Offices and small server rooms run online UPSs of up to 10 kW whose built-in batteries last only minutes. Their owners need an external UPS battery pack that lengthens the running time. It stands as a tower beside the UPS or lies in a 19-inch rack. One link goes to the UPS and a second to a further pack. Each link carries plus, midpoint, minus, earth and a signal by which the UPS counts its packs. The UPS charges sealed lead-acid batteries at 216 V. Every few years one technician changes them from the front, with the pack in place.

The maker is a sheet-metal enclosure shop. It can pay for at most four injection moulds and has no labour for dressing welds.

| Need | Target or limit |
|---|---|
| Volume | 4,000 a year |
| Supply | 192 V nominal with midpoint, 10 kW |
| Energy | at least 1.7 kWh nominal |
| After one battery fails open | at least 40% of the energy left |
| Rack, 19-inch 3U | 133.35 mm high, 450 mm between posts, holes 465.1 mm apart; rails carry the weight |
| Depth, without link cables | at most 780 mm |
| Mass | at most 105 kg; no lift above 20 kg in service |
| Tower | upright when tilted 10° any way, and while batteries are changed one lift at a time |
| Transport | batteries held at 3 g forwards, without damage |
| Battery change | screwdriver only, 15 minutes |
| Pull to open the front | 20 to 60 N |
| Touch | IP20; a 12 mm finger reaches nothing live, also with batteries out |
| Earth | at most 0.1 ohm from an M5 stud to any metal panel |
| Room | 0 to 40 °C; batteries at most 5 K warmer on float |
| Cost to make, without batteries | at most 250 euros |

## Design

### What 10 kW and 20 kg ask for

At 192 V, 10 kW is 52 A. Near cut-off, at about 154 V, it is 10,000 / 154 = 65 A, so the common power path is sized for 65 A.

Sixteen 12 V blocks make 192 V. Two strings of 5 Ah blocks give 192 × 10 = 1,920 VAh, and one open block stops at most one string. The 32 blocks weigh 64 kg. With a 20 kg limit on a lift, they must come out in at least four portions.

| Choice | Taken | Weighed against it |
|---|---|---|
| Strings | two of 5 Ah | one of 10 Ah: an open block stops the whole pack |
| Portions | four cartridges of eight blocks | two of sixteen: 32 kg of blocks each; eight of four: twice the plugs and sockets, against the cost aim |
| Connection | blind-mate plugs at the rear | leads at the front: a live connector to handle at each cartridge |
| Holding | one steel plate over all four | the plastic front: its snap hooks must open at 60 N, and transport brings 2,100 N |
| Case joints | rivets and flush screws | welds, which need dressing |

### Four cartridges in 3U

Each cartridge is a row of eight blocks, 8 × 70 = 560 mm long, in a steel tray under a plastic lid. With 16 kg of blocks it weighs about 17.8 kg.

In a rack the cartridges lie side by side. In the tower they are stacked, with the blocks on their sides, which sealed blocks allow. The case height is used up: 116.3 mm of cartridge, 9 mm of slide strips, 2.3 mm of play and 2.4 mm of sheet make 130 mm. Across the 440 mm, four bays of 98 mm, four dividers and a 15.4 mm gap between the middle two leave 13.3 mm at each end for the side walls and the retaining plate's screws.

The strips stand 4.5 mm high. Rivet tails and screw tips reach 3.8 mm into the case, so a tray never touches them.

### A catch against falling drawers

A catch in the lid meets the front frame after 250 mm of travel. The cartridge's centre of mass is then still 41 mm inside the mouth. The barb overlaps the rail by 1.7 mm, or by 3.2 mm if the lid lies against the rail. A steady pull of 200 N presses its five 2 mm ribs with 200 / (5 × 2 × 1.7) = 12 MPa, which PC-ABS bears; a jerk is still to be tested. A finger presses it, by an estimated 15 N, while the other hand takes the tray from below.

Teeth in the corners of the frame pass the lid's shoulders. If a cartridge is turned over, its flat tray meets them by 3.5 mm.

### Holding 71 kg at 3 g

Four cartridges push forwards with 4 × 17.8 × 3 × 9.81 = 2,100 N. The retaining plate is a 2.5 mm channel, 61.5 mm wide and 30 mm deep, on four captive M4 screws 424.6 mm apart. Its bending moment is 2,100 × 424.6 / 8 = 111,000 N mm. At the handle windows the section modulus is about 1,090 mm³, which gives 102 MPa. DC01 yields at 140 MPa or more.

The front bezel therefore carries only itself. Its depth of 43 mm leaves 4.3 mm between the pull handles and its lattice.

### Keeping the power path short and covered

A 60 A fuse sits inside each cartridge, so all wiring in the case lies behind a fuse. The strings meet only at the breaker, so a string lead carries half the current. Three poles open plus, midpoint and minus. Three copper bars of 14 × 2.5 mm run on to both ports. At a hole they carry 65 / (8.5 × 2.5) = 3.1 A/mm².

A stop wall separates the bays from the wiring and carries floating sockets. Its slots are 5 mm wide.

### Cooling without a fan

Float heat is estimated at 3 W. The case has four long faces of 0.73 m² in all, so at 5 W/m²K it warms by 3 / (0.73 × 5) = 0.8 K. Openings in front, stop wall and rear panel let the case breathe.

### Pieces and how they are made

| Piece | Material | Process and what it asks |
|---|---|---|
| Chassis, cover, front frame, rear panel | DC01, 1.2 mm | turret punch, brake, powder coat; one bend radius, masked earth points |
| Retaining plate, rack ears | DC01, 2.5 and 2 mm | the same |
| Trays, side guides, stop wall | galvanised steel, 1.2 mm; wall 1.5 mm | turret punch, brake; no coating |
| Dividers | galvanised steel, 1.5 mm | progressive die; one shape for all four places, 16,000 a year |
| Grille | DC01, 0.8 mm | cluster punch, brake, powder coat; webs no thinner than the sheet |
| Bezel, lids | PC-ABS V0 | moulds with slides; even walls, draft |
| Feet | ABS | one mould for all four halves; cored from below |
| Slide strips | ABS V0 | sawn from extruded flat; one length |
| Liners, port cover, pads | PP, PC, foam | steel-rule die |
| Busbars | copper, tinned | compound die |
| Sense board | FR4 | etched and drilled |

Three moulds are needed. The case takes 120° countersinks, because a 90° head of 8 mm over a 5 mm hole would need 1.5 mm of sheet.

Bought parts include the blocks, fuses, 70 A breaker, ports, blind-mate connectors, handles, clinch hardware, rivets and screws.

### From empty shell to loaded tower

1. Press in studs, nuts and bushes before any coating, and stick on the strips after it. Set frame, guides, dividers and the fitted stop wall in the chassis, rivet them, and screw the guides to the side walls.
2. Fit breaker, ports and busbars to the rear panel. Wire it while it stands behind its place, then screw it in.
3. Bolt on the cover's earth lead and screw on the cover. Test earth and insulation.
4. Join the foot halves and stand the case in them. Its weight holds it there.
5. Load the trays, wire them under the lifted lids, and close them with the screws of handle and plug.
6. Slide in the cartridges, screw on the plate and snap on the bezel with its grille.

### Check against the brief

| Target | Verdict |
|---|---|
| Supply, energy | 192 V with midpoint and 1.92 kWh met; 10 kW to be tested, since the blocks' push-on tabs then carry up to 32.5 A |
| Links | two ports drawn, each with plus, midpoint, minus, earth and sense; the count of packs is to be tested with the UPS |
| One battery open | not shown up to 5 kW: half the nominal energy is left, but the remaining string carries up to 5,000 / 154 = 32.5 A, twice its former share, and yields less at that rate. Whether 40% remains must be worked out from the blocks' discharge tables, and the tabs must pass at 32.5 A. Missed above that: at 10 kW its 60 A fuses and its tabs would carry 65 A. The fuses must shrink to what the tabs are shown to bear; since they then blow at full load and leave nothing, the manual must ask for a second pack above 5 kW, to which the buyer has yet to agree |
| Rack | met as drawn: 130 mm high, 132 mm at the ears; holes 465.1 mm apart; 448.4 mm over the ear screws, only 0.8 mm free a side, against which bend tolerances and paint must be added up |
| Depth | met: 697 mm from grille to earth stud |
| Mass | met: 91 kg, lifts of 17.8 kg. The sheet weighs some 20 kg; doubling it would break the limit |
| Tower | tilt met: the feet reach 122 mm and the centre of mass is 230 mm up, so it tips sideways at about 26°; front to back the arm is over 200 mm. With one cartridge at its catch the centre of mass stays well behind the front feet, but a hard pull on the last one can tip the tower: missed |
| 3 g forwards | missed on paper: the plate holds, but the chassis' tabs carry 1,050 N a side on a 5.3 mm arm, up to 380 MPa at the bend, and may yield. A steel angle behind each tab must hold the plate's screws, in place of the bushes there, and carry the load into the side wall; its thickness has to be worked out and tested |
| Battery change, front pull | to be tested |
| Touch | met: grille, slots and vents open 5.6 mm or less; behind the stop wall's socket windows only 6.5 mm is free; connectors bought touch-safe |
| Earth | missed at the grille, which sits in plastic without an earth path; other panels to be tested, served by studs on chassis, cover and rear panel. A spring contact must join the grille to the front frame; its push counts in the bezel's pull |
| Warming on float | to be tested; 0.8 K worked out |
| Cost | not costed: every piece must be priced at 4,000 a year before release; served by four cartridges instead of eight, and by one shape each for dividers, foot halves, trays and strips |

I accept some weak spots:

- The rear vents open only 4,700 mm², about 8% of the panel, and there is no temperature sensor. Whether the blocks bear 216 V from 0 to 40 °C without one, and what they yield at 0 °C, stays open and must be asked of their maker.
- The space between the two middle dividers is closed by the frame's post in front and by the stop wall behind, so it adds no air flow.
- The busbar screws stand 6.5 mm from the stop wall. A 250 N push on the rear panel is estimated to leave 4 mm, still to be tested.
- With all four cartridges at their catches, or only the top one left in the case, a hard pull could tip the tower. Each must be replaced before the next comes out. This one can't stay: the front stand, on which the case only rests, must be screwed to it and needs a steel toe that reaches out before the grille, its length worked out from the hardest pull, within the 83 mm of depth left.

### A tower that can still tip

The screwed stand with its toe, tab angles, grille contact and smaller fuses are not yet in the model that follows. All four hold up release: a falling tower, loose batteries, an unearthed panel or hot tabs could hurt someone.

design.py (build123d, millimetres) builds the pieces and their assembly, and ends with product, the parts list, where each made piece names the folder of its shop programs. Its other words: bodies: what moves as one, the first standing still; joins: how the copies of a body hold; joints: a tree, each at 0 in the pose drawn; after: joints that move first; holds_by: the pair that keeps a setting, or hand, or load; stops: copies that meet at the end of a range; cables: drawn only; order: each copy with the way it comes from, and how far; show: about six seconds of the product at work; set: formed after fitting; comes_out: pulls right out; beside: lies by the product; limbs: a latch, tab or flap that bends as part of its piece; yearly: how many are made in a year; spec: the ratings, loads, sizes and flows of such a product; tools: tool points with their payload. Part 1 of 2:

FILE: design.py
"""192 V external battery pack for a UPS: 3U case on tower feet, four cartridges of eight blocks."""
import math

from build123d import *
from build123d.topology.shape_core import SkipClean


# Case pieces have their origin in the middle of the chassis' mouth; the cover is on -x, the floor on +x.
WIDTH, HEIGHT, DEPTH = 130, 440, 640
T, BEND_R = 1.2, 1.2  # the case's sheet
BEND = T + BEND_R
OUT_X, OUT_Z = WIDTH / 2, HEIGHT / 2
IN_X, IN_Z = OUT_X - T, OUT_Z - T
MID_X, MID_Z = OUT_X - T / 2, OUT_Z - T / 2
SEAM_X, SEAM_GAP, RELIEF = -47.5, 0.3, 1.6
TAB_X = (-28, 33.5)  # the chassis' front tabs
WALL_XS, WALL_Y, EAR_XS, EAR_Y = (-26, 42.5), 34, (-32.5, 38), 67  # the four screws of a rack ear
SCREW, SCREW_CLEAR, RIVET, RIVET_HOLE = 4, 4.5, 3.2, 3.4
SCREW_SINK, RIVET_SINK = (8, 5, 120), (6.2, RIVET_HOLE, 120)  # countersinks: mouth, hole and cone
BUSH_SINK, BUSH = (7.6, 6.7, 90), (9.5, 3.8)  # rivet bushes: seat, body and height
STUD, STUD_L, CLINCH_HOLE = 5, 15, 5.4  # an earth stud takes up to five ring lugs
STANDOFF, SOCKET_POST, STANDOFF_H = 4.2, 7.1, 8

# Bays
DIVIDER_T = 1.5
DUCT, BAY = 9.2, 98
SHELF = DUCT + BAY + DIVIDER_T
BAY_END = SHELF + BAY
BAY_FLOORS = (SHELF, DUCT, -DUCT - BAY, -BAY_END)
MOUTH_Y, STOP_Y, STOP_T = 2.6, 581.4, 1.5
STOP_FLANGE, STOP_FOOT = 31, 16  # the stop wall's flanges; the one on the floor is short, to clear the earth stud
RAIL_X, POST_Z, MOUTH_PLAY, FRAME_FLANGE = -58.5, 212.3, 0.3, 16
KEY_X, KEY_Z = -53.5, 43  # teeth in the corners of each mouth pass the lid's shoulders, but not a tray that is turned over
HAT_X = (-13, 29)
FLANGE, DIVIDER_Y, PEG_X, PEG_W = 17, 18, 46, 10
SLIDE, SLIDE_Z = (560, 10, 4.5), 27  # strips under and over each cartridge; they stand higher than rivets and nuts
WALL_VENT, WALL_VENT_PITCH, WALL_VENTS = (60, 5), 9.5, 7

# Cartridge, for blocks up to 1 over size each way
BLOCK_H, BLOCK_L, BLOCK_W, BLOCKS = 101, 70, 90, 8
POLE_Z, POLE_H, POLE_L = 26, 6, 9.4  # tip, height and length of a block's tabs
TRAY_W, TRAY_Y, TRAY_RIM_X, LINER_T = BAY - 2, (3, 578.4), -2, 0.5
TRAY_X = IN_X - SLIDE[2]
TRAY_MID = sum(TRAY_Y) / 2
CORNER_Z, FINGER, HEEL = 16, (-53, 32), (15, 84)  # the corner tabs' edge; top and far edge of the rear ones' fingers; the rear lip
LINER_L = TRAY_Y[1] - TRAY_Y[0] - 2 * BEND - 1
TRAY_ZS = [z + TRAY_W / 2 for z in BAY_FLOORS]
BLOCK_X = TRAY_X - T - LINER_T
BLOCK_TOP = BLOCK_X - BLOCK_H
BLOCK_YS = [TRAY_MID + (i - (BLOCKS - 1) / 2) * BLOCK_L for i in range(BLOCKS)]
TOP_PAD, TOP_PAD_Z, END_PAD = (BLOCKS * BLOCK_L, 7, 6), 40.5, (54, 60, 9)
LID_X, LID_WALL, SKIRT_X, APRON_X, LID_CHAMFER = -57, 2, TRAY_RIM_X - 0.5, BLOCK_X, 2
SHOULDER_X, SHOULDER_Z = KEY_X + 1.5, KEY_Z - 2
LID_Y, SEAT_Y = (TRAY_Y[0] - 2.05, TRAY_Y[1] + 2.55), (TRAY_Y[0] - 2.4, TRAY_Y[1] + 2.4)  # ends at the rim; seats of handle and plug
LEAD, LEAD_X = 5.5, -48.5  # 8 AWG
LOOP_R = 3 * LEAD  # service loops
FUSE, FUSE_CRIMP = (10.7, 38), (6.5, 62)  # 10 x 38 link in its sleeve, and over its crimped ends
TRAVEL, CATCH_W, CATCH_T, CATCH_H = 250, 40, 3, 3.2  # at the catch, a cartridge's centre of mass is still in its bay
BARB_Y = 2 * T + TRAVEL
CATCH_Y = (BARB_Y - 16, BARB_Y + 44)
HANDLE, HANDLE_X, HANDLE_PITCH, HANDLE_SEAT = (16, 88, 36), 10, 72, 6.2
PLUG_X, PLUG_FLANGE, PLUG_NOSE, PLUG_SPIGOT, PLUG_PITCH, PLUG_POLE = -46, (16, 58, 3), (12, 34, 24), (12, 30, 3), 48, 11
SOCKET, SOCKET_FLANGE, SOCKET_PITCH, SOCKET_WINDOW = (20, 42, 22), (20, 90, 4), 78, (20, 64)
PLATE_T, PLATE_Y, PLATE_Z, PLATE_HOLE = 2.5, -30, 207.5, 5.6

# Rear
REAR_FLANGE = 15
POLE_XS = {"plus": -19, "mid": 0, "minus": 19}
PORT, PORT_L, PORT_ZS, PORT_SCREW_X, PORT_JACK_X = (70, 22), 28, (-142, -184), 41, 50
EARTH_X, SENSE_X, EARTH_Z = 30, -30, -104
BOND_Y = (STOP_Y + STOP_FLANGE + DEPTH - REAR_FLANGE) / 2  # the cover's stud passes between the two walls' flanges
BREAKER_Z, BREAKER, BREAKER_BOSS, BREAKER_SCREWS = -58, (63.5, 57, 42), (30, 55), (52.4, 38)
TERMINAL_PITCH, TERMINAL_DEPTH = 49, T + BREAKER[2]
LINE_Z, LOAD_Z = BREAKER_Z + TERMINAL_PITCH / 2, BREAKER_Z - TERMINAL_PITCH / 2
PORT_COVER, PORT_COVER_T = (2 * PORT_JACK_X + 12, PORT[1] + 8), 1.5
BAR, BAR_HOLE, BAR_Z = (14, LOAD_Z - PORT_ZS[1] + 16, 2.5), 5.5, (LOAD_Z + PORT_ZS[1]) / 2
BAR_HOLES = [BAR_Z - z for z in (LOAD_Z, *PORT_ZS)]
BOARD, BOARD_Z, BOARD_HOLE_X = (64, 26, 1.6), 108, 27
BOARD_PINS = [(-3.96, -4), (3.96, -4)]  # sense, minus
VENT_Z, VENT_D, VENT_PITCH, VENTS = 124, 5, 8, (12, 20)

# Bezel and grille
BEZEL_D, WALL, FACE_T, DRAFT = 43, 2.2, 2.5, 0.5
POCKET_W, POCKET_L, POCKET_Z = 100, 36, 210.5
GRILLE_W, GRILLE_H, GRILLE_T, GRILLE_GAP, GRILLE_FLANGE = 124, 425.6, 0.8, 0.5, 4
FACE_Y = GRILLE_T - BEZEL_D
LEDGE_X, LEDGE_Y = 58.3, -36.6
LUG_ZS, LUG_W, LUG_L = (-180, -60, 60, 180), 8, 4
HEX, HEX_PITCH, HEX_COLUMNS, HEX_ROWS = 5.6, 6.45, 18, 75
ROW_PITCH = HEX_PITCH * math.cos(math.radians(30))
HALF_HEX = [Vector(HEX / math.sqrt(3), 0).rotate(Axis.Z, 60 * k) for k in range(4)]
CORNER = (-3 * HEX_PITCH, -(32 + 2 / 3) * ROW_PITCH)  # where the blank corner's two edges meet
LATTICE_X, LATTICE_Z, WINDOW_SIDE, WINDOW_SHIFT = 39, 26.7, 42, 4.6
HOOK, HOOK_Y, NOTCH_X = (3.2, 6.6), (-20, 8.5), 51.6  # section, root and tip, floor of the notch
HOOK_X, HOOK_Z = (POCKET_W + HOOK[0]) / 2, 212.4
GUIDE_X, GUIDE_W, GUIDE_Y = -39, 10, 14  # the bezel's two guide pegs

# Feet
FOOT_YS, SEAT_H, SEAT_X, SEAT_W = (89, 514), 10, OUT_X + 0.2, 58
FOOT_REACH, FOOT_H, FOOT_W, FOOT_TOP_W, FOOT_WALL = 122, 100, 52, 27, 3
FOOT_CORNERS, FOOT_RADII = [(121.5, 14), (77, 56), (74.5, FOOT_H)], [17, 90, 7]  # toe, sweep, tip
TAIL_Y, TAIL_L, TAIL_NECK, TAIL_HEAD = 13.5, 11, 11, 17
SEAT_RIBS = (18, 33, 48)

# Rack ears, 19 inch 3U (IEC 60297): 482.6 over both, holes 465.1 apart. The rack's rails carry the weight.
EAR_T, EAR_L = 2, 78
EAR_H, EAR_HOLE_Z = 482.6 / 2 - OUT_Z, 465.1 / 2 - OUT_Z
RACK_XS, RACK_SLOT = (-60.325, -15.875, 15.875, 60.325), (9.5, 6.8)
EAR_SLIT = (80, 5.5)  # through the bend, in the flat; wider than it shows

SIDES = (1, -1)
LOW, HIGH = (Align.CENTER, Align.CENTER, Align.MIN), (Align.CENTER, Align.CENTER, Align.MAX)


def facing(normal, points):
    """Places whose z points out of a face."""
    return [Location(Plane(p, x_dir=(0, 1, 0) if normal[0] else (1, 0, 0), z_dir=normal)) for p in points]


def on_walls(spots):
    return [at for s in SIDES for at in facing((0, 0, s), [(x, y, s * OUT_Z) for x, y in spots])]


def on_rear(spots):
    return facing((0, 1, 0), [(x, DEPTH, z) for x, z in spots])


def on_stop(spots):
    return facing((0, 1, 0), [(x, STOP_Y, z) for x, z in spots])


def lifted(places, by):
    return [at * Pos(0, 0, by) for at in places]


def flipped(places):
    return [at * Rot(180, 0, 0) for at in places]


# Fasteners, placed on the outer face
RIM_SCREWS = on_walls([(-55, 33 + 175 * i) for i in range(4)])
WALL_SCREWS = on_walls([(x, WALL_Y + 241 * i) for i in range(3) for x in WALL_XS])
WALL_RIVETS = on_walls([(57.5, 31 + 180 * i) for i in range(4)])
EAR_HOLES = on_walls([(x, EAR_Y) for x in EAR_XS])
STOP_SCREWS = on_walls([(-14.5, 603), (45.5, 603)])
REAR_SCREWS = on_walls([(x, 631.5) for x in (-32.5, 47)])
FRONT_SCREWS = facing((-1, 0, 0), [(-OUT_X, 9.5, z) for z in (172, -16, -187)])
SHELF_SCREW_YS, SHELF_SCREW_Z = (71, 131), 100
SHELF_SCREWS = facing((-1, 0, 0), [(-OUT_X, y, s * SHELF_SCREW_Z) for s in SIDES for y in SHELF_SCREW_YS])
FLANGE_HOLE, FLANGE_RIVET_YS = SHELF - SHELF_SCREW_Z, (26, 200, 380, 560)
FLANGE_ZS = [s * z for s in SIDES for z in (SHELF_SCREW_Z, DUCT - DIVIDER_T + FLANGE_HOLE)]
DIVIDER_RIVETS = facing((1, 0, 0), [(OUT_X, y, z) for z in FLANGE_ZS for y in FLANGE_RIVET_YS])
STOP_RIVETS = facing((1, 0, 0), [(OUT_X, STOP_Y + 9, z) for z in (-150, 0, 150)])
POST_RIVETS = facing((1, 0, 0), [(OUT_X, 10, 0)])
TAB_RIVETS = facing((0, -1, 0), [(0, 0, s * POST_Z) for s in SIDES])
PLATE_SCREWS = facing((0, -1, 0), [(x, 0, s * POST_Z) for s in SIDES for x in (TAB_X[0] + 12, TAB_X[1] - 12)])
PORT_SCREWS = on_rear([(s * PORT_SCREW_X, z) for z in PORT_ZS for s in SIDES])
JACK_SCREWS = on_rear([(s * PORT_JACK_X, PORT_ZS[1]) for s in SIDES])
SWITCH_SCREWS = on_rear([(a * BREAKER_SCREWS[1] / 2, BREAKER_Z + b * BREAKER_SCREWS[0] / 2) for a in SIDES for b in SIDES])
EARTH_STUDS = [  # outside for the installer, inside for the ports, on the chassis and on the cover
    on_rear([(-EARTH_X, EARTH_Z)])[0] * Pos(0, 0, -T),
    *flipped(on_rear([(EARTH_X, EARTH_Z)]) + facing((1, 0, 0), [(OUT_X, BOND_Y, -120)]) + facing((0, 0, -1), [(-55, BOND_Y, -OUT_Z)]))]
BAR_SCREWS, LINE_SCREWS = [facing((0, -1, 0), [(x, DEPTH - TERMINAL_DEPTH, z) for z in zs for x in POLE_XS.values()]) for zs in ((LOAD_Z, *PORT_ZS), [LINE_Z])]
TERMINALS = lifted(BAR_SCREWS, BAR[2]) + LINE_SCREWS
BOARD_POSTS = on_stop([(s * BOARD_HOLE_X, BOARD_Z) for s in SIDES])
SOCKET_POSTS = on_stop([(PLUG_X, z + s * SOCKET_PITCH / 2) for z in TRAY_ZS for s in SIDES])
HANDLE_SCREWS = facing((0, -1, 0), [(HANDLE_X, SEAT_Y[0], s * HANDLE_PITCH / 2) for s in SIDES])
LID_SCREWS = facing((0, 1, 0), [(PLUG_X, SEAT_Y[1], s * PLUG_PITCH / 2) for s in SIDES])
LID_BUSHES = flipped(lifted(HANDLE_SCREWS + LID_SCREWS, SEAT_Y[0] - TRAY_Y[0] - T))
FUSE_AT = Pos(BLOCK_TOP - FUSE[0] / 2, BLOCK_YS[1], -PLUG_POLE)
SLIDES = [  # on the floor, then under the cover
    Location(Plane((s * IN_X, y + SLIDE[0] / 2, floor + BAY / 2 + k * SLIDE_Z), (0, 1, 0), (-s, 0, 0))) for s, y in ((1, MOUTH_Y), (-1, DIVIDER_Y)) for floor in BAY_FLOORS for k in SIDES]
BUSHES = {  # on the face of the sheet that holds them
    **{name: lifted([at for at in RIM_SCREWS + WALL_SCREWS + EAR_HOLES if at.position.Z * s > 0], -T) for name, s in zip(("Upper guide", "Lower guide"), SIDES)},
    "Front frame": lifted(FRONT_SCREWS + PLATE_SCREWS, -T),
    "Rear panel": lifted(REAR_SCREWS, -T) + PORT_SCREWS,
}


def strip(plane, points, start, end, t=T):
    """Sheet bent along a line through its middle, from start to end along the plane's normal."""
    with BuildPart() as sheet:
        with BuildSketch(plane.offset(start)):
            with BuildLine():
                FilletPolyline(*points, radius=1.5 * t)
            trace(line_width=t)
        extrude(amount=end - start)
    return sheet.part


def slab(xs, ys, zs):
    return Solid.make_box(*(max(v) - min(v) for v in (xs, ys, zs)), Plane((min(xs), min(ys), min(zs))))


def holes(places, d):
    with Locations(places):
        Hole(d / 2, 3 * T)


def sinks(places, sink):
    with Locations(places):
        CounterSinkHole(sink[1] / 2, sink[0] / 2, 2 * T, sink[2])


def pan(y, rim_y, floor_y, t=T):
    """A wall across the case with its middle at y. Three flanges end at rim_y, and the one on the floor at floor_y."""
    z, x, corner = IN_Z - t / 2, IN_X - t / 2, 3 * t
    add(strip(Plane.YZ, [(rim_y, -z), (y, -z), (y, z), (rim_y, z)], corner - IN_X, IN_X - corner, t))
    add(strip(Plane.XY, [(-x, rim_y), (-x, y), (x, y), (x, floor_y)], corner - IN_Z, IN_Z - corner, t))


def make_chassis():
    lip = OUT_Z - 2 * BEND
    with BuildPart() as chassis:
        add(strip(Plane.XZ, [(SEAM_X, MID_Z), (MID_X, MID_Z), (MID_X, -MID_Z), (SEAM_X, -MID_Z)], -DEPTH, 0))
        # The floor's front edge is turned up, level with the slide strips
        add(slab((IN_X, OUT_X), (0, BEND), (-lip, lip)), mode=Mode.SUBTRACT)
        add(strip(Plane.XY, [(MID_X, 10), (MID_X, T / 2), (TRAY_X, T / 2)], -lip, lip))
        for s in SIDES:
            add(slab((OUT_X - 2 * BEND, OUT_X), (0, BEND + T), (s * lip, s * OUT_Z)), mode=Mode.SUBTRACT)
            add(slab((TAB_X[0] - RELIEF, TAB_X[1] + RELIEF), (0, BEND + T), (s * IN_Z, s * OUT_Z)), mode=Mode.SUBTRACT)
            add(strip(Plane.YZ, [(10, s * MID_Z), (T / 2, s * MID_Z), (T / 2, s * (BAY_END + MOUTH_PLAY))], *TAB_X))
        sinks(WALL_SCREWS + STOP_SCREWS + REAR_SCREWS, SCREW_SINK)
        sinks(WALL_RIVETS + DIVIDER_RIVETS + STOP_RIVETS + POST_RIVETS + TAB_RIVETS, RIVET_SINK)
        holes(EAR_HOLES + PLATE_SCREWS, SCREW_CLEAR)
        holes(EARTH_STUDS[2:3], STUD)
    return chassis.part


def make_cover():
    edge = SEAM_X - SEAM_GAP
    with BuildPart() as cover:
        add(strip(Plane.XZ, [(edge, MID_Z), (-MID_X, MID_Z), (-MID_X, -MID_Z), (edge, -MID_Z)], -DEPTH, 0))
        sinks(RIM_SCREWS + FRONT_SCREWS + SHELF_SCREWS, SCREW_SINK)
        holes(EARTH_STUDS[3:], STUD)
    return cover.part


def make_side_guide(side):
    """Backs the seam of chassis and cover, takes the rack ear's screws, and guides the outer tray."""
    edge, wall, crown = OUT_X - BEND - 0.2, side * (IN_Z - T / 2), side * (BAY_END + T / 2)
    a, b = HAT_X
    with BuildPart() as guide:
        add(strip(Plane.XZ, [(-edge, wall), (a, wall), (a, crown), (b, crown), (b, wall), (edge, wall)], -STOP_Y + 0.2, -MOUTH_Y - BUSH[1]))
        sinks(BUSHES["Upper guide" if side > 0 else "Lower guide"], BUSH_SINK)
        holes(WALL_RIVETS, RIVET_HOLE)
    return guide.part


def make_divider():
    """Back on z = 0. Both flanges are punched alike, so that it can face either way."""
    t, x = DIVIDER_T, IN_X - DIVIDER_T / 2
    with BuildPart() as divider:
        add(strip(Plane.XZ, [(-x, FLANGE), (-x, t / 2), (x, t / 2), (x, FLANGE)], -STOP_Y, -DIVIDER_Y, t))
        add(slab((RAIL_X, -RAIL_X), (MOUTH_Y, DIVIDER_Y), (0, t)))
        for s in SIDES:
            add(slab((s * PEG_X - PEG_W / 2, s * PEG_X + PEG_W / 2), (0, STOP_Y + 4), (0, t)))
            holes(facing((s, 0, 0), [(s * IN_X, y, FLANGE_HOLE) for y in SHELF_SCREW_YS]), CLINCH_HOLE)
            holes(facing((s, 0, 0), [(s * OUT_X, y, FLANGE_HOLE) for y in FLANGE_RIVET_YS]), RIVET_HOLE)
    return divider.part


def make_front_frame():
    """Top rail with key teeth, two side posts that take the bezel, and a middle post that carries the duct's walls."""
    x, y, end, post, mouth = IN_X - T / 2, 1.5 * T, OUT_Z - BEND - 0.2, DUCT - MOUTH_PLAY, BAY_END + MOUTH_PLAY
    with BuildPart() as frame:
        add(strip(Plane.XY, [(-x, FRAME_FLANGE), (-x, y), (OUT_X - BEND - 0.2, y)], -end, end))
        for s in SIDES:
            add(slab((KEY_X, OUT_X), (0, 3 * T), (s * post, s * mouth)), mode=Mode.SUBTRACT)
            for xs in ((BEND + T - IN_X, TAB_X[0] - RELIEF), (TAB_X[1] + RELIEF, OUT_X - BEND - 0.2)):
                add(slab(xs, (T, 2 * T), (s * end, s * (IN_Z - 0.1))))
            add(slab((GUIDE_X - GUIDE_W / 2, GUIDE_X + GUIDE_W / 2), (0, 3 * T), (s * BAY_END, s * (POCKET_Z + 2.5))), mode=Mode.SUBTRACT)
        for floor in BAY_FLOORS:
            add(slab((RAIL_X, KEY_X), (0, 3 * T), (floor + BAY / 2 - KEY_Z, floor + BAY / 2 + KEY_Z)), mode=Mode.SUBTRACT)
        add(slab((-RAIL_X, OUT_X), (0, 3 * T), (-post, post)), mode=Mode.SUBTRACT)
        add(strip(Plane.XY, [(-RAIL_X, y), (x, y), (x, FRAME_FLANGE)], -post, post))
        sinks(BUSHES["Front frame"], BUSH_SINK)
        holes(TAB_RIVETS + POST_RIVETS, RIVET_HOLE)
        with Locations([(a * PEG_X, y, b * DUCT) for a in SIDES for b in SIDES]):
            Box(PEG_W + 0.6, 2 * T, 2 * DIVIDER_T + 0.3, mode=Mode.SUBTRACT)
        # The lower hooks carry the bezel; the slots of the upper ones are long enough for its shrinkage
        for z, length in ((-HOOK_Z, HOOK[1] - 0.1), (HOOK_Z, HOOK[1] + 1.4)):
            with Locations([(s * (NOTCH_X + 0.1 - HOOK[0] / 2), y, z) for s in SIDES]):
                Box(HOOK[0], 2 * T, length, mode=Mode.SUBTRACT)
    return frame.part


def make_stop_wall():
    """Ends the bays, and carries the dividers' rear ends, the docking sockets and the sense board."""
    with BuildPart() as wall:
        pan(STOP_Y + STOP_T / 2, STOP_Y + STOP_FLANGE, STOP_Y + STOP_FOOT, STOP_T)
        holes(STOP_SCREWS, CLINCH_HOLE)
        holes(SOCKET_POSTS, SOCKET_POST)
        holes(STOP_RIVETS, RIVET_HOLE)
        holes(BOARD_POSTS, STANDOFF)
        with BuildSketch(Plane.XZ.offset(-STOP_Y)):
            with Locations([(a * PEG_X, b * (z - DIVIDER_T / 2)) for a in SIDES for b in SIDES for z in (DUCT, SHELF)]):
                Rectangle(PEG_W + 0.4, DIVIDER_T + 0.3)
            with Locations([(PLUG_X - 0.5, z) for z in TRAY_ZS]):
                Rectangle(*SOCKET_WINDOW)
            with Locations([(0, z) for z in TRAY_ZS]), GridLocations(WALL_VENT_PITCH, 0, WALL_VENTS, 1):
                SlotOverall(*WALL_VENT, rotation=90)
        extrude(amount=-STOP_T, mode=Mode.SUBTRACT)
    return wall.part

def make_rear_panel():
    """Openings for two ports, the breaker and vents."""
    with BuildPart() as panel:
        pan(DEPTH - T / 2, DEPTH - REAR_FLANGE, DEPTH - REAR_FLANGE)
        sinks(BUSHES["Rear panel"], BUSH_SINK)
        holes(SWITCH_SCREWS, 3.4)
        holes(EARTH_STUDS[:2], STUD)
        with BuildSketch(Plane.XZ.offset(-DEPTH)):
            with Locations([(0, z) for z in PORT_ZS]):
                Rectangle(PORT[0] + 0.4, PORT[1] + 0.4)
            with Locations((0, BREAKER_Z)):
                Rectangle(BREAKER_BOSS[1] + 0.4, BREAKER_BOSS[0] + 0.4)
            with Locations((0, VENT_Z)), GridLocations(VENT_PITCH, VENT_PITCH, *VENTS):
                Circle(VENT_D / 2)
        extrude(amount=T, mode=Mode.SUBTRACT)
    return panel.part


def make_port_cover():
    """Closes the spare port. It insulates, and so needs no earth."""
    with BuildPart() as plate:
        with BuildSketch():
            RectangleRounded(*PORT_COVER, 3)
            with GridLocations(2 * PORT_JACK_X, 0, 2, 1):
                Circle(SCREW_CLEAR / 2, mode=Mode.SUBTRACT)
        extrude(amount=PORT_COVER_T)
    return plate.part


def make_retaining_plate():
    """A channel across the middle of all four cartridges, in line with its screws; air passes on both sides of it."""
    t, (a, b) = PLATE_T, TAB_X
    with BuildPart() as plate:
        add(strip(Plane.XY, [(a + t / 2, PLATE_Y), (a + t / 2, -t / 2), (b - t / 2, -t / 2), (b - t / 2, PLATE_Y)], -PLATE_Z, PLATE_Z, t))
        add(slab((a + 2.4 * t, b - 2.4 * t), (-t, 0), (2 - OUT_Z, OUT_Z - 2)))
        holes(PLATE_SCREWS, PLATE_HOLE)
        with Locations([(HANDLE_X - 0.5, 0, z) for z in TRAY_ZS]):
            Box(HANDLE[0] + 4, 2 * t, HANDLE[1] + 4, mode=Mode.SUBTRACT)
    return plate.part


def make_slide_strip():
    """Self-adhesive; two lie under each cartridge and two over it."""
    with BuildPart() as slide:
        Box(*SLIDE, align=LOW)
    return slide.part


def make_tray():
    """Channel with corner tabs. The rear lip leads into the bay and meets the stop wall; two fingers carry the plug and give to the lid's length."""
    (front, rear), z, x = TRAY_Y, (TRAY_W - T) / 2, TRAY_X - T / 2
    a, b, heel = front + T / 2, rear - T / 2, STOP_Y - T / 2
    with BuildPart() as tray:
        add(strip(Plane.XZ, [(TRAY_RIM_X, z), (x, z), (x, -z), (TRAY_RIM_X, -z)], BEND + T - rear, -front - BEND - T))
        add(strip(Plane.XY, [(x, SEAT_Y[0]), (x, heel), (TRAY_X - HEEL[0], heel)], -HEEL[1] / 2, HEEL[1] / 2))
        for s in SIDES:
            add(strip(Plane.YZ, [(a, s * CORNER_Z), (a, s * z), (b, s * z), (b, s * CORNER_Z)], TRAY_RIM_X, TRAY_X - 5))
            add(slab((FINGER[0], TRAY_RIM_X), (rear - T, rear), (s * CORNER_Z, s * FINGER[1])))
        holes(LID_BUSHES, CLINCH_HOLE)
    return tray.part


def make_tray_liner():
    """Insulates the blocks from the tray."""
    x, z = TRAY_X - T - LINER_T / 2, TRAY_W / 2 - T - LINER_T / 2
    with BuildPart() as liner:
        with BuildSketch(Plane.XZ.offset(-TRAY_MID)):
            with BuildLine():
                FilletPolyline((TRAY_RIM_X, z), (x, z), (x, -z), (TRAY_RIM_X, -z), radius=BEND_R - LINER_T / 2)
            trace(line_width=LINER_T)
        extrude(amount=LINER_L / 2, both=True)
    return liner.part


def lid_body(inset):
    """The lid's drafted outside (inset 0), or the room in it, with a shoulder along each side."""
    shoulder, side = SHOULDER_X + inset, SHOULDER_Z - inset
    with BuildPart() as body:
        with BuildSketch(Plane.YZ.offset(SKIRT_X)):
            with Locations((sum(LID_Y) / 2, 0)):
                Rectangle(LID_Y[1] - LID_Y[0] - 2 * inset, TRAY_W - 2 * inset)
        extrude(amount=LID_X - SKIRT_X + inset, taper=DRAFT)
        if not inset:
            chamfer(body.faces().sort_by(Axis.Y)[-1].edges().sort_by(Axis.X)[:3], LID_CHAMFER)
        with BuildSketch(Plane.XZ):
            Polygon((shoulder, side), (shoulder, BAY), (shoulder - 6, BAY), (shoulder - 6, side - 0.2), align=None)
            mirror(about=Plane.XZ)
        extrude(amount=-DEPTH, mode=Mode.SUBTRACT)
    return body.part


def lid_holes():
    """Screw holes through both ends, and the plug's window."""
    with BuildPart() as pins:
        with Locations(HANDLE_SCREWS + LID_SCREWS):
            Cylinder(SCREW_CLEAR / 2, 2.6, align=HIGH)
        with Locations(facing((0, 1, 0), [(PLUG_X, SEAT_Y[1], 0)])):
            Box(PLUG_SPIGOT[0] + 0.4, PLUG_SPIGOT[1] + 0.4, 2.6, align=HIGH)
    return pins.part


def make_lid():
    """A deep hood that holds the blocks down and covers their terminals. Its catch stops the cartridge at the frame's rail until a finger presses it."""
    inside, lean = LID_X + LID_WALL, (APRON_X - SKIRT_X) * math.tan(math.radians(DRAFT + 0.05))
    with BuildPart() as lid:
        add(lid_body(0))
        add(lid_body(LID_WALL), mode=Mode.SUBTRACT)
        # Apron over the tray's front, and square seats for handle and plug
        for x, out in ((SKIRT_X, 0), (APRON_X, lean)):
            with BuildSketch(Plane.YZ.offset(x)):
                with Locations((LID_Y[0] - out, 0)):
                    Rectangle(LID_WALL, BLOCK_W + 1 - 4 * out, align=(Align.MIN, Align.CENTER))
        loft()
        add(slab((HANDLE_X - HANDLE[0] / 2, HANDLE_X + HANDLE[0] / 2), (SEAT_Y[0], SEAT_Y[0] + 1), (-HANDLE[1] / 2, HANDLE[1] / 2)))
        add(slab((PLUG_X - PLUG_FLANGE[0] / 2, PLUG_X + PLUG_FLANGE[0] / 2), (SEAT_Y[1] - 1, SEAT_Y[1]), (-PLUG_FLANGE[1] / 2, PLUG_FLANGE[1] / 2)))
        add(lid_holes(), mode=Mode.SUBTRACT)
        # Ribs that press the top pads, and the fuse's cradle
        with BuildSketch(Plane.YZ.offset(SHOULDER_X + LID_WALL)):
            with Locations([(TRAY_MID, s * TOP_PAD_Z) for s in SIDES]):
                Rectangle(TOP_PAD[0] - 10, 1.2)
        extrude(amount=BLOCK_TOP - 2 * TOP_PAD[2] / 3 - SHOULDER_X - LID_WALL, taper=DRAFT)
        for start, (d, length), margin, mode in ((0, FUSE, 3.6, Mode.ADD), (-0.5, FUSE, 0.6, Mode.SUBTRACT), (2.5, FUSE_CRIMP, 0.6, Mode.SUBTRACT)):
            with BuildSketch(Plane.YZ.offset(inside + start)):
                with Locations((FUSE_AT.position.Y, FUSE_AT.position.Z)):
                    Rectangle(length + margin, d + margin)
            extrude(amount=8 - start, taper=DRAFT if mode == Mode.ADD else -DRAFT, mode=mode)
        # Catch: a thicker tongue between round-ended slots, with five barbs; its finger pad stays thin, to clear the lead under it
        with BuildSketch(Plane.YZ.offset(inside)):
            with Locations((BARB_Y, 0)):
                Rectangle(CATCH_Y[1] - BARB_Y + 10, CATCH_W, align=(Align.MIN, Align.CENTER))
        extrude(amount=CATCH_T - LID_WALL)
        with BuildSketch(Plane.YZ.offset(LID_X)):
            with Locations([(sum(CATCH_Y) / 2 - 1, s * (CATCH_W / 2 + 1)) for s in SIDES]):
                SlotOverall(CATCH_Y[1] - CATCH_Y[0] + 2, 2)
            with Locations((CATCH_Y[0] - 1, 0)):
                Rectangle(2, CATCH_W + 4)
        extrude(amount=LID_WALL, mode=Mode.SUBTRACT)
        for z in range(-8, 9, 4):
            for x, draft, length in ((LID_X, 0, 16), (LID_X - CATCH_H, 0.04, 3)):
                with BuildSketch(Plane.YZ.offset(x)):
                    with Locations((BARB_Y + draft, z)):
                        Rectangle(length, 2 - 2 * draft, align=(Align.MIN, Align.CENTER))
            loft()
    return lid.part


def make_pad(length, width, thickness):
    """Self-adhesive foam, drawn before it is squeezed by about a third."""
    with BuildPart() as pad:
        with BuildSketch():
            RectangleRounded(length, width, 2)
        extrude(amount=thickness)
    return pad.part


def make_busbar():
    """Joins one pole of the breaker to both ports."""
    with BuildPart() as bar:
        with BuildSketch():
            RectangleRounded(BAR[0], BAR[1], 3)
            with Locations([(0, y) for y in BAR_HOLES]):
                Circle(BAR_HOLE / 2, mode=Mode.SUBTRACT)
        extrude(amount=BAR[2])
    return bar.part


def make_sense_board():
    """Its resistors, between the ports' sense contact and minus, let the UPS count the packs whose breaker is on."""
    with BuildPart() as board:
        with BuildSketch():
            Rectangle(*BOARD[:2])
            with GridLocations(2 * BOARD_HOLE_X, 0, 2, 1):
                Circle(1.6, mode=Mode.SUBTRACT)
        extrude(amount=BOARD[2])
    return board.part


def bezel_openings():
    """The mouths of the finger pockets in both ends."""
    with BuildPart() as openings:
        with BuildSketch(Plane.XZ):
            with Locations([(0, s * OUT_Z) for s in SIDES]):
                Rectangle(POCKET_W - 2 * (FACE_Y + FACE_T) * math.tan(math.radians(DRAFT)), 10)
        extrude(amount=POCKET_L, taper=DRAFT)
    return openings.part


def make_bezel():
    back, shrink = FACE_Y + FACE_T, 2 * BEZEL_D * math.tan(math.radians(DRAFT + 0.05))
    with BuildSketch() as window:
        RegularPolygon(WINDOW_SIDE / math.sqrt(3), 3)
        fillet(window.vertices(), 3)
    with BuildPart() as bezel:
        with BuildSketch(Plane.XZ):
            RectangleRounded(WIDTH, HEIGHT, BEND)
        with BuildSketch(Plane.XZ.offset(BEZEL_D)):
            RectangleRounded(WIDTH - shrink, HEIGHT - shrink, 4)
        loft()
        fillet(bezel.edges().group_by(Axis.Y)[0], 0.6)
        with BuildSketch(Plane.XZ):
            RectangleRounded(WIDTH - 2 * WALL, HEIGHT - 2 * WALL, 1.5)
        extrude(amount=-back, taper=DRAFT, mode=Mode.SUBTRACT)
        # Finger pockets
        with BuildSketch(Plane.XZ.offset(-back)):
            with Locations([(0, s * (POCKET_Z - WALL + IN_Z) / 2) for s in SIDES]):
                Rectangle(POCKET_W + 2 * HOOK[0], IN_Z - POCKET_Z + WALL)
            with Locations([(0, s * OUT_Z) for s in SIDES]):
                Rectangle(POCKET_W, 2 * (OUT_Z - POCKET_Z), mode=Mode.SUBTRACT)
        extrude(amount=back - HOOK_Y[0], taper=DRAFT)
        add(bezel_openings(), mode=Mode.SUBTRACT)
        # Seat of the grille, grooves for its flanges and slots for its lugs
        with BuildSketch(Plane.XZ.offset(-back)):
            with Locations([(s * (LEDGE_X + IN_X) / 2, 0) for s in SIDES]):
                Rectangle(IN_X - LEDGE_X, GRILLE_H + 4)
        extrude(amount=back - LEDGE_Y, taper=DRAFT)
        with BuildSketch(Plane.XZ.offset(BEZEL_D)):
            Rectangle(GRILLE_W + 2 * GRILLE_GAP, GRILLE_H + 2 * GRILLE_GAP)
        extrude(amount=-GRILLE_T, mode=Mode.SUBTRACT)
        for length, zs, depth, width in ((GRILLE_H + 0.6, [0], GRILLE_FLANGE + 0.1, 2.1), (LUG_W + 0.5, LUG_ZS, BEZEL_D + LEDGE_Y, 1.9)):
            with BuildSketch(Plane.XZ.offset(BEZEL_D)):
                with Locations([(s * (GRILLE_W / 2 - 0.65), z) for s in SIDES for z in zs]):
                    Rectangle(width, length)
            extrude(amount=-depth, taper=DRAFT, mode=Mode.SUBTRACT)
        # Triangular windows
        with BuildSketch(Plane.XZ.offset(-FACE_Y)):
            for column in (-1, 0, 1):
                for row in range(-8, 9):
                    way = -1 if (row + column) % 2 else 1
                    add(Pos(column * LATTICE_X - way * WINDOW_SHIFT, row * LATTICE_Z) * Rot(0, 0, 90 - 90 * way) * window.sketch)
            Rectangle(WIDTH, 2 * (POCKET_Z - 2.6), mode=Mode.INTERSECT)
        extrude(amount=-FACE_T, mode=Mode.SUBTRACT)
        # The pockets' floors run on to the plate's screws, and beside them as guide pegs, which carry the bezel in a rack
        for x, width, end in ((0, POCKET_W - 6, -9), (GUIDE_X, GUIDE_W + 0.3, GUIDE_Y)):
            with BuildSketch(Plane.XZ.offset(-back)):
                with Locations([(x, s * (POCKET_Z - WALL / 2)) for s in SIDES]):
                    Rectangle(width, WALL)
            extrude(amount=back - end, taper=DRAFT)
        with BuildSketch():
            with Locations([(GUIDE_X + s * (GUIDE_W / 2 + 1), GUIDE_Y + 1) for s in SIDES]):
                Triangle(a=9, b=9, c=9, rotation=180)
        extrude(amount=OUT_Z, both=True, mode=Mode.SUBTRACT)
        # Their cheeks run on as snap hooks, tapered both ways at the tip, with a notch for the frame
        with BuildSketch(Plane.XZ.offset(-back)):
            with GridLocations(2 * HOOK_X, 2 * HOOK_Z, 2, 2):
                Rectangle(*HOOK)
        extrude(amount=back - HOOK_Y[1], taper=DRAFT)
        x, tip = NOTCH_X, HOOK_Y[1]
        with BuildSketch():
            Polygon((x, 0.6), (x + 2, 0.6), (x + 2, tip + 1), (x - 0.8, tip + 1), (x + 1.4, 3.6), (x, 2 * T), align=None)
            mirror(about=Plane.YZ)
        extrude(amount=OUT_Z, both=True, mode=Mode.SUBTRACT)
        with BuildSketch(*[Plane.YZ.offset(s * HOOK_X) for s in SIDES]):
            with Locations([(tip + 0.3, a * HOOK_Z + b * (HOOK[1] / 2 + 0.4)) for a in SIDES for b in SIDES]):
                Triangle(a=6, b=6, c=6, rotation=90)
        extrude(amount=HOOK[0] / 2, both=True, mode=Mode.SUBTRACT)
    return bezel.part


def honeycomb():
    """Centres of the whole hexagons, and centre and angle of the halves along the blank corner."""
    whole, halves = [], []
    for row in range(-(HEX_ROWS // 2), HEX_ROWS // 2 + 1):
        count = HEX_COLUMNS if row % 2 else HEX_COLUMNS - 1
        for i in range(count):
            x, z = (i - (count - 1) / 2) * HEX_PITCH, row * ROW_PITCH
            beside, above = x - CORNER[0], z - CORNER[1] + (x - CORNER[0]) * math.tan(math.radians(30))
            if max(beside, above) > 1:
                whole.append((x, z))
            elif max(beside, above) > -1:
                halves.append((x, z, -90 if beside > above else -30))
    return whole, halves


def make_grille(folded=True):
    """Honeycomb sheet. Its lugs pass through the bezel and are folded over behind it."""
    t, r = GRILLE_T, HEX / math.sqrt(3)
    x, y, lug_y = (GRILLE_W - t) / 2, t / 2 - BEZEL_D, LEDGE_Y + t / 2
    rim, straight = GRILLE_FLANGE - BEZEL_D, lug_y + LUG_L - (2 - math.pi / 2) * 1.5 * t
    whole, halves = honeycomb()
    hexagon = Wire.make_polygon([Vector(0, r).rotate(Axis.Z, 60 * k) for k in range(6)])
    half = Wire.make_polygon(HALF_HEX)
    openings = [Pos(p) * hexagon for p in whole] + [Pos(u, v) * Rot(0, 0, a) * half for u, v, a in halves]
    with BuildPart() as rims:
        add(strip(Plane.XY, [(-x, rim), (-x, y), (x, y), (x, rim)], -GRILLE_H / 2, GRILLE_H / 2, t))
        Box(GRILLE_W - 4 * t, 4 * BEZEL_D, HEIGHT, mode=Mode.SUBTRACT)
        for s in SIDES:
            for z in LUG_ZS:
                if folded:
                    add(strip(Plane.XY, [(s * x, rim - t), (s * x, lug_y), (s * (x - LUG_L), lug_y)], z - LUG_W / 2, z + LUG_W / 2, t))
                else:
                    add(slab((s * (x - t / 2), s * (x + t / 2)), (rim, straight), (z - LUG_W / 2, z + LUG_W / 2)))
    field = Plane.XZ.offset(-FACE_Y) * Face(Wire.make_rect(GRILLE_W - 4 * t, GRILLE_H), openings)
    with SkipClean():
        return Solid.extrude(field, (0, -t, 0)).fuse(*rims.solids())


def foot_wedge(inset):
    """The buttress (inset 0), or the room in it."""
    with BuildPart() as wedge:
        with BuildSketch(Plane.XZ):
            with BuildLine():
                FilletPolyline((FOOT_REACH, 0), *FOOT_CORNERS, (SEAT_X + 0.9, FOOT_H), radius=FOOT_RADII)
                Polyline((SEAT_X + 0.9, FOOT_H), (SEAT_X - 0.2, -10), (FOOT_REACH, -10), (FOOT_REACH, 0))
            make_face()
            if inset:
                offset(amount=-inset)
        extrude(amount=FOOT_W, both=True)
        with BuildSketch(Plane.YZ):
            Trapezoid(FOOT_W - 2 * inset, FOOT_H + 1, math.degrees(math.atan2(FOOT_H, (FOOT_W - FOOT_TOP_W) / 2)), align=(Align.CENTER, Align.MIN))
        extrude(amount=2 * FOOT_REACH, mode=Mode.INTERSECT)
        if not inset:
            fillet([e for e in wedge.edges() if e.center().X > SEAT_X + 1 and abs(e.center().Y) > 1 and e.center().Z > 1], 1.5)
    return wedge.part


def foot_gusset(inset):
    """The blend that widens the buttress to the seat (inset 0), or the room in it."""
    with BuildPart() as gusset:
        for z, length, width in ((0, 15, SEAT_W), (SEAT_H, 14, SEAT_W - 1), (46, 4.2, FOOT_W - 13)):
            with BuildSketch(Plane.XY.offset(z)):
                with Locations((SEAT_X, 0)):
                    RectangleRounded(2 * (length - inset), width - 2 * inset, 0.9 * (length - inset))
        loft(ruled=True)
    return gusset.part


def foot_upright(inset):
    """All on the case's side of the upright face."""
    with BuildPart() as room:
        with BuildSketch(Plane.XZ):
            Polygon((0, 0), (SEAT_X + inset - 0.1, 0), (SEAT_X + inset + 0.9, FOOT_H), (0, FOOT_H), align=None)
        extrude(amount=SEAT_W, both=True)
    return room.part


def foot_seat():
    """Plan of the bar under the case, with a dovetail and a socket for the other half's."""
    def dovetail(y, way, play):
        corners = [(-way * 0.1, TAIL_NECK / 2 + play), (way * (TAIL_L + play), TAIL_HEAD / 2 + play)]
        return ([(x, y - w) for x, w in corners] + [(x, y + w) for x, w in corners[::-1]])[::way]

    with BuildSketch() as seat:
        Rectangle(SEAT_X + 0.5, SEAT_W, align=(Align.MIN, Align.CENTER))
        Polygon(*dovetail(TAIL_Y, -1, 0), align=None)
        Polygon(*dovetail(-TAIL_Y, 1, 0.15), align=None, mode=Mode.SUBTRACT)
    return seat.sketch


def foot_rooms():
    """The hollow of the buttress, and the pockets between the seat's ribs."""
    with BuildPart() as rooms:
        with BuildSketch():
            add(foot_seat())
            offset(amount=-2.5, kind=Kind.INTERSECTION)
            with Locations((SEAT_X, 0)):
                Rectangle(10, SEAT_W - 5, align=(Align.MAX, Align.CENTER))
            with Locations([(x, 0) for x in SEAT_RIBS]):
                Rectangle(1.8, SEAT_W, mode=Mode.SUBTRACT)
            with Locations([(SEAT_RIBS[0], s * SEAT_W / 6) for s in SIDES]):
                Rectangle(SEAT_X, 1.8, align=(Align.MIN, Align.CENTER), mode=Mode.SUBTRACT)
        extrude(amount=SEAT_H - FOOT_WALL, taper=1)
        add(foot_wedge(FOOT_WALL))
        add(foot_gusset(FOOT_WALL) - foot_upright(FOOT_WALL + 0.3))
    return rooms.part


def make_foot(cored=True):
    """Half a stand, cored from below."""
    with BuildPart() as foot:
        add([foot_wedge(0), foot_gusset(0)])
        add(foot_upright(0), mode=Mode.SUBTRACT)
        extrude(foot_seat(), amount=SEAT_H, taper=1)
        if cored:
            add(foot_rooms(), mode=Mode.SUBTRACT)
    return foot.part


def make_rack_ear(slit=True):
    """Lies with z = 0 on either side wall, so its holes are mirrored."""
    near, far = sorted(abs(x) for x in EAR_XS)
    with BuildPart() as ear:
        add(strip(Plane.YZ, [(EAR_L, EAR_T / 2), (-EAR_T / 2, EAR_T / 2), (-EAR_T / 2, EAR_H)], -OUT_X - 1, OUT_X + 1, EAR_T))
        fillet(ear.edges().filter_by(Axis.Y).group_by(Axis.Z)[-1], 3)
        if slit:
            reach = 2 * EAR_T + (EAR_SLIT[1] - math.pi / 2 * 1.38 * EAR_T) / 2
            add(slab((-EAR_SLIT[0] / 2, EAR_SLIT[0] / 2), (-EAR_T, reach - EAR_T), (0, reach)), mode=Mode.SUBTRACT)
        with BuildSketch():
            with Locations([(s * x, WALL_Y) for s in SIDES for x in WALL_XS]):
                Circle(SCREW_CLEAR / 2)
            with Locations([(s * (near + far) / 2, EAR_Y) for s in SIDES]):
                SlotCenterToCenter(far - near, SCREW_CLEAR)
        extrude(amount=EAR_T, mode=Mode.SUBTRACT)
        with BuildSketch(Plane.XZ):
            with Locations([(x, EAR_HOLE_Z) for x in RACK_XS]):
                SlotOverall(*RACK_SLOT, rotation=90)
        extrude(amount=EAR_T, mode=Mode.SUBTRACT)
    return ear.part

def make_flush_screw():
    """M4 x 5; its flat cone ends within the sheet that it clamps."""
    r, head, length = SCREW / 2, SCREW_SINK[0] / 2, 5
    with BuildPart() as screw:
        with BuildSketch(Plane.XZ):
            Polygon((0, 0), (0, -length), (r, -length), (r, (r - head) / math.sqrt(3)), (head, 0), align=None)
        revolve(axis=Axis.Z)
        with BuildSketch():
            Rectangle(3.4, 0.8)
            Rectangle(0.8, 3.4)
        extrude(amount=-1.2, mode=Mode.SUBTRACT)
    return screw.part


def make_rivet(grip):
    """ISO 15980, steel, as set in two sheets."""
    r, head, length = RIVET / 2, RIVET_SINK[0] / 2, 5
    with BuildPart() as rivet:
        with BuildSketch(Plane.XZ):
            Polygon((0.9, 0), (0.9, -length), (r + 0.5, -length), (r + 0.5, -grip), (r, -grip), (r, (r - head) / math.sqrt(3)), (head, 0), align=None)
        revolve(axis=Axis.Z)
    return rivet.part


def make_bush():
    """Serrated rivet bush, flared flush into its sheet."""
    r, body, end, flare, spigot = SCREW / 2, BUSH[0] / 2, -T - BUSH[1], BUSH_SINK[0] / 2, BUSH_SINK[1] / 2
    with BuildPart() as bush:
        with BuildSketch(Plane.XZ):
            Polygon((r + 0.5, 0), (r, -0.5), (r, end), (body, end), (body, -T), (spigot, -T), (spigot, spigot - flare), (flare, 0), align=None)
        revolve(axis=Axis.Z)
    return bush.part


def make_clinch_nut():
    with BuildPart() as nut:
        Cylinder(7.9 / 2, 2, align=LOW)
        Cylinder(CLINCH_HOLE / 2, 0.9, align=HIGH)
        Hole(SCREW / 2)
    return nut.part


def make_button_screw():
    """ISO 7380, low enough to pass between the rack's posts."""
    with BuildPart() as screw:
        Cone(3.8, 1.6, 2.2, align=LOW)
        Cylinder(SCREW / 2, 10, align=HIGH)
    return screw.part


def make_pan_screw(d, length):
    """ISO 7045."""
    head, high = {3: (5.6, 2.4), 4: (8, 3.1), 5: (9.5, 3.7)}[d]
    with BuildPart() as screw:
        Cylinder(head / 2, high, align=LOW)
        fillet(screw.edges().group_by(Axis.Z)[-1], high / 2)
        Cylinder(d / 2, length, align=HIGH)
        with BuildSketch(Plane.XY.offset(high)):
            Rectangle(d, d / 5)
            Rectangle(d / 5, d)
        extrude(amount=-high / 2, mode=Mode.SUBTRACT)
    return screw.part


def make_ring(outside, bore, high):
    """Washers and standoffs, without teeth, dish or head"""
    with BuildPart() as ring:
        Cylinder(outside / 2, high, align=LOW)
        Hole(bore / 2)
    return ring.part


def make_nut():
    with BuildPart() as nut:
        with BuildSketch():
            RegularPolygon(4, 6, major_radius=False)
            Circle(STUD / 2, mode=Mode.SUBTRACT)
        extrude(amount=4.7)
    return nut.part


def make_stud():
    with BuildPart() as stud:
        Cylinder(STUD / 2, STUD_L, align=LOW)
    return stud.part


def make_screw_retainer():
    with BuildPart() as retainer:
        Cylinder(4, 1.5, align=LOW)
        Cylinder(PLATE_HOLE / 2 + 0.04, PLATE_T, align=HIGH)
        Hole(SCREW / 2 + 0.05)
    return retainer.part


def make_block():
    """12 V 5 Ah, standing on z = 0. Its push-on tabs of 6.35 x 0.8 lie flat and point inward, for flag receptacles."""
    with BuildPart() as block:
        Box(BLOCK_W, BLOCK_L, BLOCK_H, align=LOW)
        chamfer(block.edges().filter_by(Axis.Y), 1)
        with Locations([(s * (POLE_Z + POLE_L - 0.4), 0, BLOCK_H) for s in SIDES]):
            Box(0.8, 6.35, POLE_H, align=LOW)
        with Locations([(s * (POLE_Z + POLE_L / 2), 0, BLOCK_H + POLE_H) for s in SIDES]):
            Box(POLE_L, 6.35, 0.8, align=HIGH)
    return block.part


def make_fuse():
    with BuildPart() as fuse:
        for d, length in (FUSE, FUSE_CRIMP):
            Cylinder(d / 2, length, rotation=(90, 0, 0))
    return fuse.part


def make_handle():
    """Bridge handle, screwed from the front."""
    width, length, high = HANDLE
    with BuildPart() as handle:
        Box(*HANDLE, align=LOW)
        fillet(handle.edges().filter_by(Axis.X).group_by(Axis.Z)[-1], 12)
        with BuildSketch(Plane.YZ):
            RectangleRounded(2 * HANDLE_PITCH - length + 4, 2 * (high - 9), 5)
        extrude(amount=width, both=True, mode=Mode.SUBTRACT)
        fillet([e for e in handle.edges() if abs(e.center().X) > 1 and e.center().Z > 1], 2.5)
        with Locations((0, 0, high)), GridLocations(0, HANDLE_PITCH, 1, 2):
            CounterBoreHole(SCREW_CLEAR / 2, 4.3, high - HANDLE_SEAT)
    return handle.part


def plug_section(play):
    """The nose, with one corner keyed."""
    with BuildSketch() as section:
        Rectangle(PLUG_NOSE[0] + play, PLUG_NOSE[1] + play)
        chamfer(section.vertices().group_by(Axis.X)[-1].sort_by(Axis.Y)[-1], 3.5)
    return section.sketch


def make_plug():
    """Its earth contact mates first, and is strapped to the seats of both screws. The contacts are not drawn"""
    with BuildPart() as plug:
        extrude(plug_section(0), amount=PLUG_NOSE[2])
        chamfer(plug.edges().group_by(Axis.Z)[-1], 2)
        Box(*PLUG_FLANGE, align=LOW)
        Box(*PLUG_SPIGOT, align=HIGH)
        with GridLocations(0, PLUG_PITCH, 1, 2):
            Hole(SCREW_CLEAR / 2)
        with Locations((0, 0, PLUG_NOSE[2])), GridLocations(0, PLUG_POLE, 1, 3):
            Hole(2, 14)
    return plug.part


def make_socket():
    """Funnel on z = 0. The insert that floats in its shell is not drawn"""
    with BuildPart() as socket:
        Box(*SOCKET, align=LOW)
        Box(*SOCKET_FLANGE, align=LOW)
        extrude(plug_section(0.8), amount=PLUG_NOSE[2] - 7, mode=Mode.SUBTRACT)
        chamfer(socket.faces().sort_by(Axis.Z)[0].inner_wires()[0].edges(), 2.5)
        with GridLocations(0, SOCKET_PITCH, 1, 2):
            Hole(SCREW_CLEAR / 2)
    return socket.part


def make_port():
    """A well for each contact, a terminal post for each pole, and leads for earth and sense; its contacts and keys are not drawn"""
    with BuildPart() as port:
        Box(*PORT_COVER, 5, align=LOW)
        Box(*PORT, PORT_L, align=HIGH)
        with Locations([(x, 0, -TERMINAL_DEPTH) for x in POLE_XS.values()]):
            Cylinder(BAR[0] / 2, TERMINAL_DEPTH - PORT_L, align=LOW)
            Cylinder(2.5, 12, align=LOW, mode=Mode.SUBTRACT)
        with Locations([(x, 0, 5) for x in (*POLE_XS.values(), EARTH_X, SENSE_X)]):
            Box(7, 10, 20, align=HIGH, mode=Mode.SUBTRACT)
        with Locations([(s * PORT_SCREW_X, 0, 5) for s in SIDES]):
            CounterBoreHole(SCREW_CLEAR / 2, 4.3, 3.4)
        with Locations([(s * PORT_JACK_X, 0, 5) for s in SIDES]):
            Hole(SCREW / 2)
    return port.part


def make_breaker():
    """Face on z = 0, line terminals on -x, load terminals on +x, and the auxiliary contact's two tabs between them."""
    with BuildPart() as breaker:
        Box(*BREAKER, align=HIGH)
        Box(*BREAKER_BOSS, 3, align=LOW)
        with Locations((0, 0, -BREAKER[2])):
            with GridLocations(TERMINAL_PITCH, POLE_XS["minus"], 2, 3):
                Cylinder(2.5, 12, align=LOW, mode=Mode.SUBTRACT)
            with Locations([(s * 4, -POLE_XS["minus"]) for s in SIDES]):
                Box(0.5, 2.8, 5, align=HIGH)
        with GridLocations(*BREAKER_SCREWS, 2, 2):
            Hole(1.5, 6)
        with Locations((0, 0, -4)):
            Cylinder(8.1, 45.2, rotation=(90, 0, 0), mode=Mode.SUBTRACT)
        with Locations((0, 0, -1)):
            Box(17, 45.2, 5, align=LOW, mode=Mode.SUBTRACT)
    return breaker.part


def make_breaker_handle():
    with BuildPart() as handle:
        Cylinder(8, 45, rotation=(90, 0, 0))
        Box(5, 45, 19, align=LOW)
    return handle.part


# Places in the tower
CASE_Z = SEAT_H + OUT_Z
CASE = Pos(0, 0, CASE_Z)
BREAKER_AT = on_rear([(0, BREAKER_Z)])[0] * Pos(0, 0, -T) * Rot(0, 0, 90)
EARS = [Pos(160, 365, 0) * Rot(0, 0, 90), Pos(210, 510, 0) * Rot(0, 0, 90)]  # for rack use; they lie by the tower
EAR_SCREWS = [Pos(110 + 14 * (i % 2), 230 + 14 * (i // 2), 2.2) for i in range(8)]
THROW = 25  # the breaker's handle, each way from upright


def placed(places, piece, lift=0):
    return [piece.moved(CASE * at) for at in lifted(places, lift)]


def in_trays(places, piece):
    return placed([Pos(0, 0, z) * at for z in TRAY_ZS for at in places], piece)


if __name__ == "__main__":
    flush_screw, pan_m4, pan_m3, clinch_nut = make_flush_screw(), make_pan_screw(4, 10), make_pan_screw(3, 6), make_clinch_nut()
    here = [Location()]
    assembly = Compound(children=[
        CASE * make_chassis(),  # Chassis-1
        CASE * make_cover(),  # Cover-1
        CASE * make_side_guide(1),  # Upper guide-1
        CASE * make_side_guide(-1),  # Lower guide-1
        *placed([Pos(0, 0, SHELF) * Rot(0, 180, 0), Pos(0, 0, DUCT - DIVIDER_T), Pos(0, 0, DIVIDER_T - DUCT) * Rot(0, 180, 0), Pos(0, 0, -SHELF)], make_divider()),  # Divider
        CASE * make_front_frame(),  # Front frame-1
        CASE * make_stop_wall(),  # Stop wall-1
        CASE * make_rear_panel(),  # Rear panel-1
        *placed(SLIDES, make_slide_strip()),  # Slide strip
        CASE * make_retaining_plate(),  # Retaining plate-1
        CASE * make_bezel(),  # Bezel-1
        make_grille().moved(CASE),  # Grille-1
        *Locations([Pos(0, y, 0) * Rot(0, 0, a) for y in FOOT_YS for a in (0, 180)]) * make_foot(),  # Foot
        *Locations(EARS) * make_rack_ear(),  # Rack ear
        *Locations(flipped(EAR_SCREWS)) * make_button_screw(),  # Ear screw
        *placed(sum(BUSHES.values(), []), make_bush()),  # Rivet bush
        *placed(flipped(SHELF_SCREWS), clinch_nut, T + DIVIDER_T),  # Divider bush
        *placed(flipped(STOP_SCREWS), clinch_nut, T + STOP_T),  # Stop bush
        *placed(RIM_SCREWS + FRONT_SCREWS + SHELF_SCREWS, flush_screw),  # Cover screw
        *placed(WALL_SCREWS, flush_screw),  # Guide screw
        *placed(STOP_SCREWS + REAR_SCREWS, flush_screw),  # Wall screw
        *placed(TAB_RIVETS + POST_RIVETS + WALL_RIVETS, make_rivet(2 * T)),  # Rivet
        *placed(STOP_RIVETS, make_rivet(T + STOP_T)),  # Stop rivet
        *placed(DIVIDER_RIVETS, make_rivet(T + DIVIDER_T)),  # Divider rivet
        *placed(PLATE_SCREWS, make_screw_retainer(), PLATE_T),  # Screw retainer
        *placed(PLATE_SCREWS, pan_m4, PLATE_T + 1.5),  # Captive screw
        *in_trays(here, make_tray()),  # Tray
        *in_trays(here, make_tray_liner()),  # Tray liner
        *in_trays(here, make_lid()),  # Lid
        *in_trays(LID_BUSHES, clinch_nut),  # Lid bush
        *in_trays(facing((0, 1, 0), [(PLUG_X, SEAT_Y[1], 0)]), make_plug()),  # Cartridge plug
        *in_trays(lifted(LID_SCREWS, PLUG_FLANGE[2]), make_ring(8, 4.3, 0.5)),  # Lid washer
        *in_trays(lifted(LID_SCREWS, PLUG_FLANGE[2] + 0.5), pan_m4),  # Lid screw
        *in_trays([Pos(HANDLE_X, SEAT_Y[0], 0) * Rot(90, 0, 0)], make_handle()),  # Pull handle
        *in_trays(lifted(HANDLE_SCREWS, HANDLE_SEAT), make_pan_screw(4, 12)),  # Handle screw
        *in_trays([FUSE_AT], make_fuse()),  # Fuse
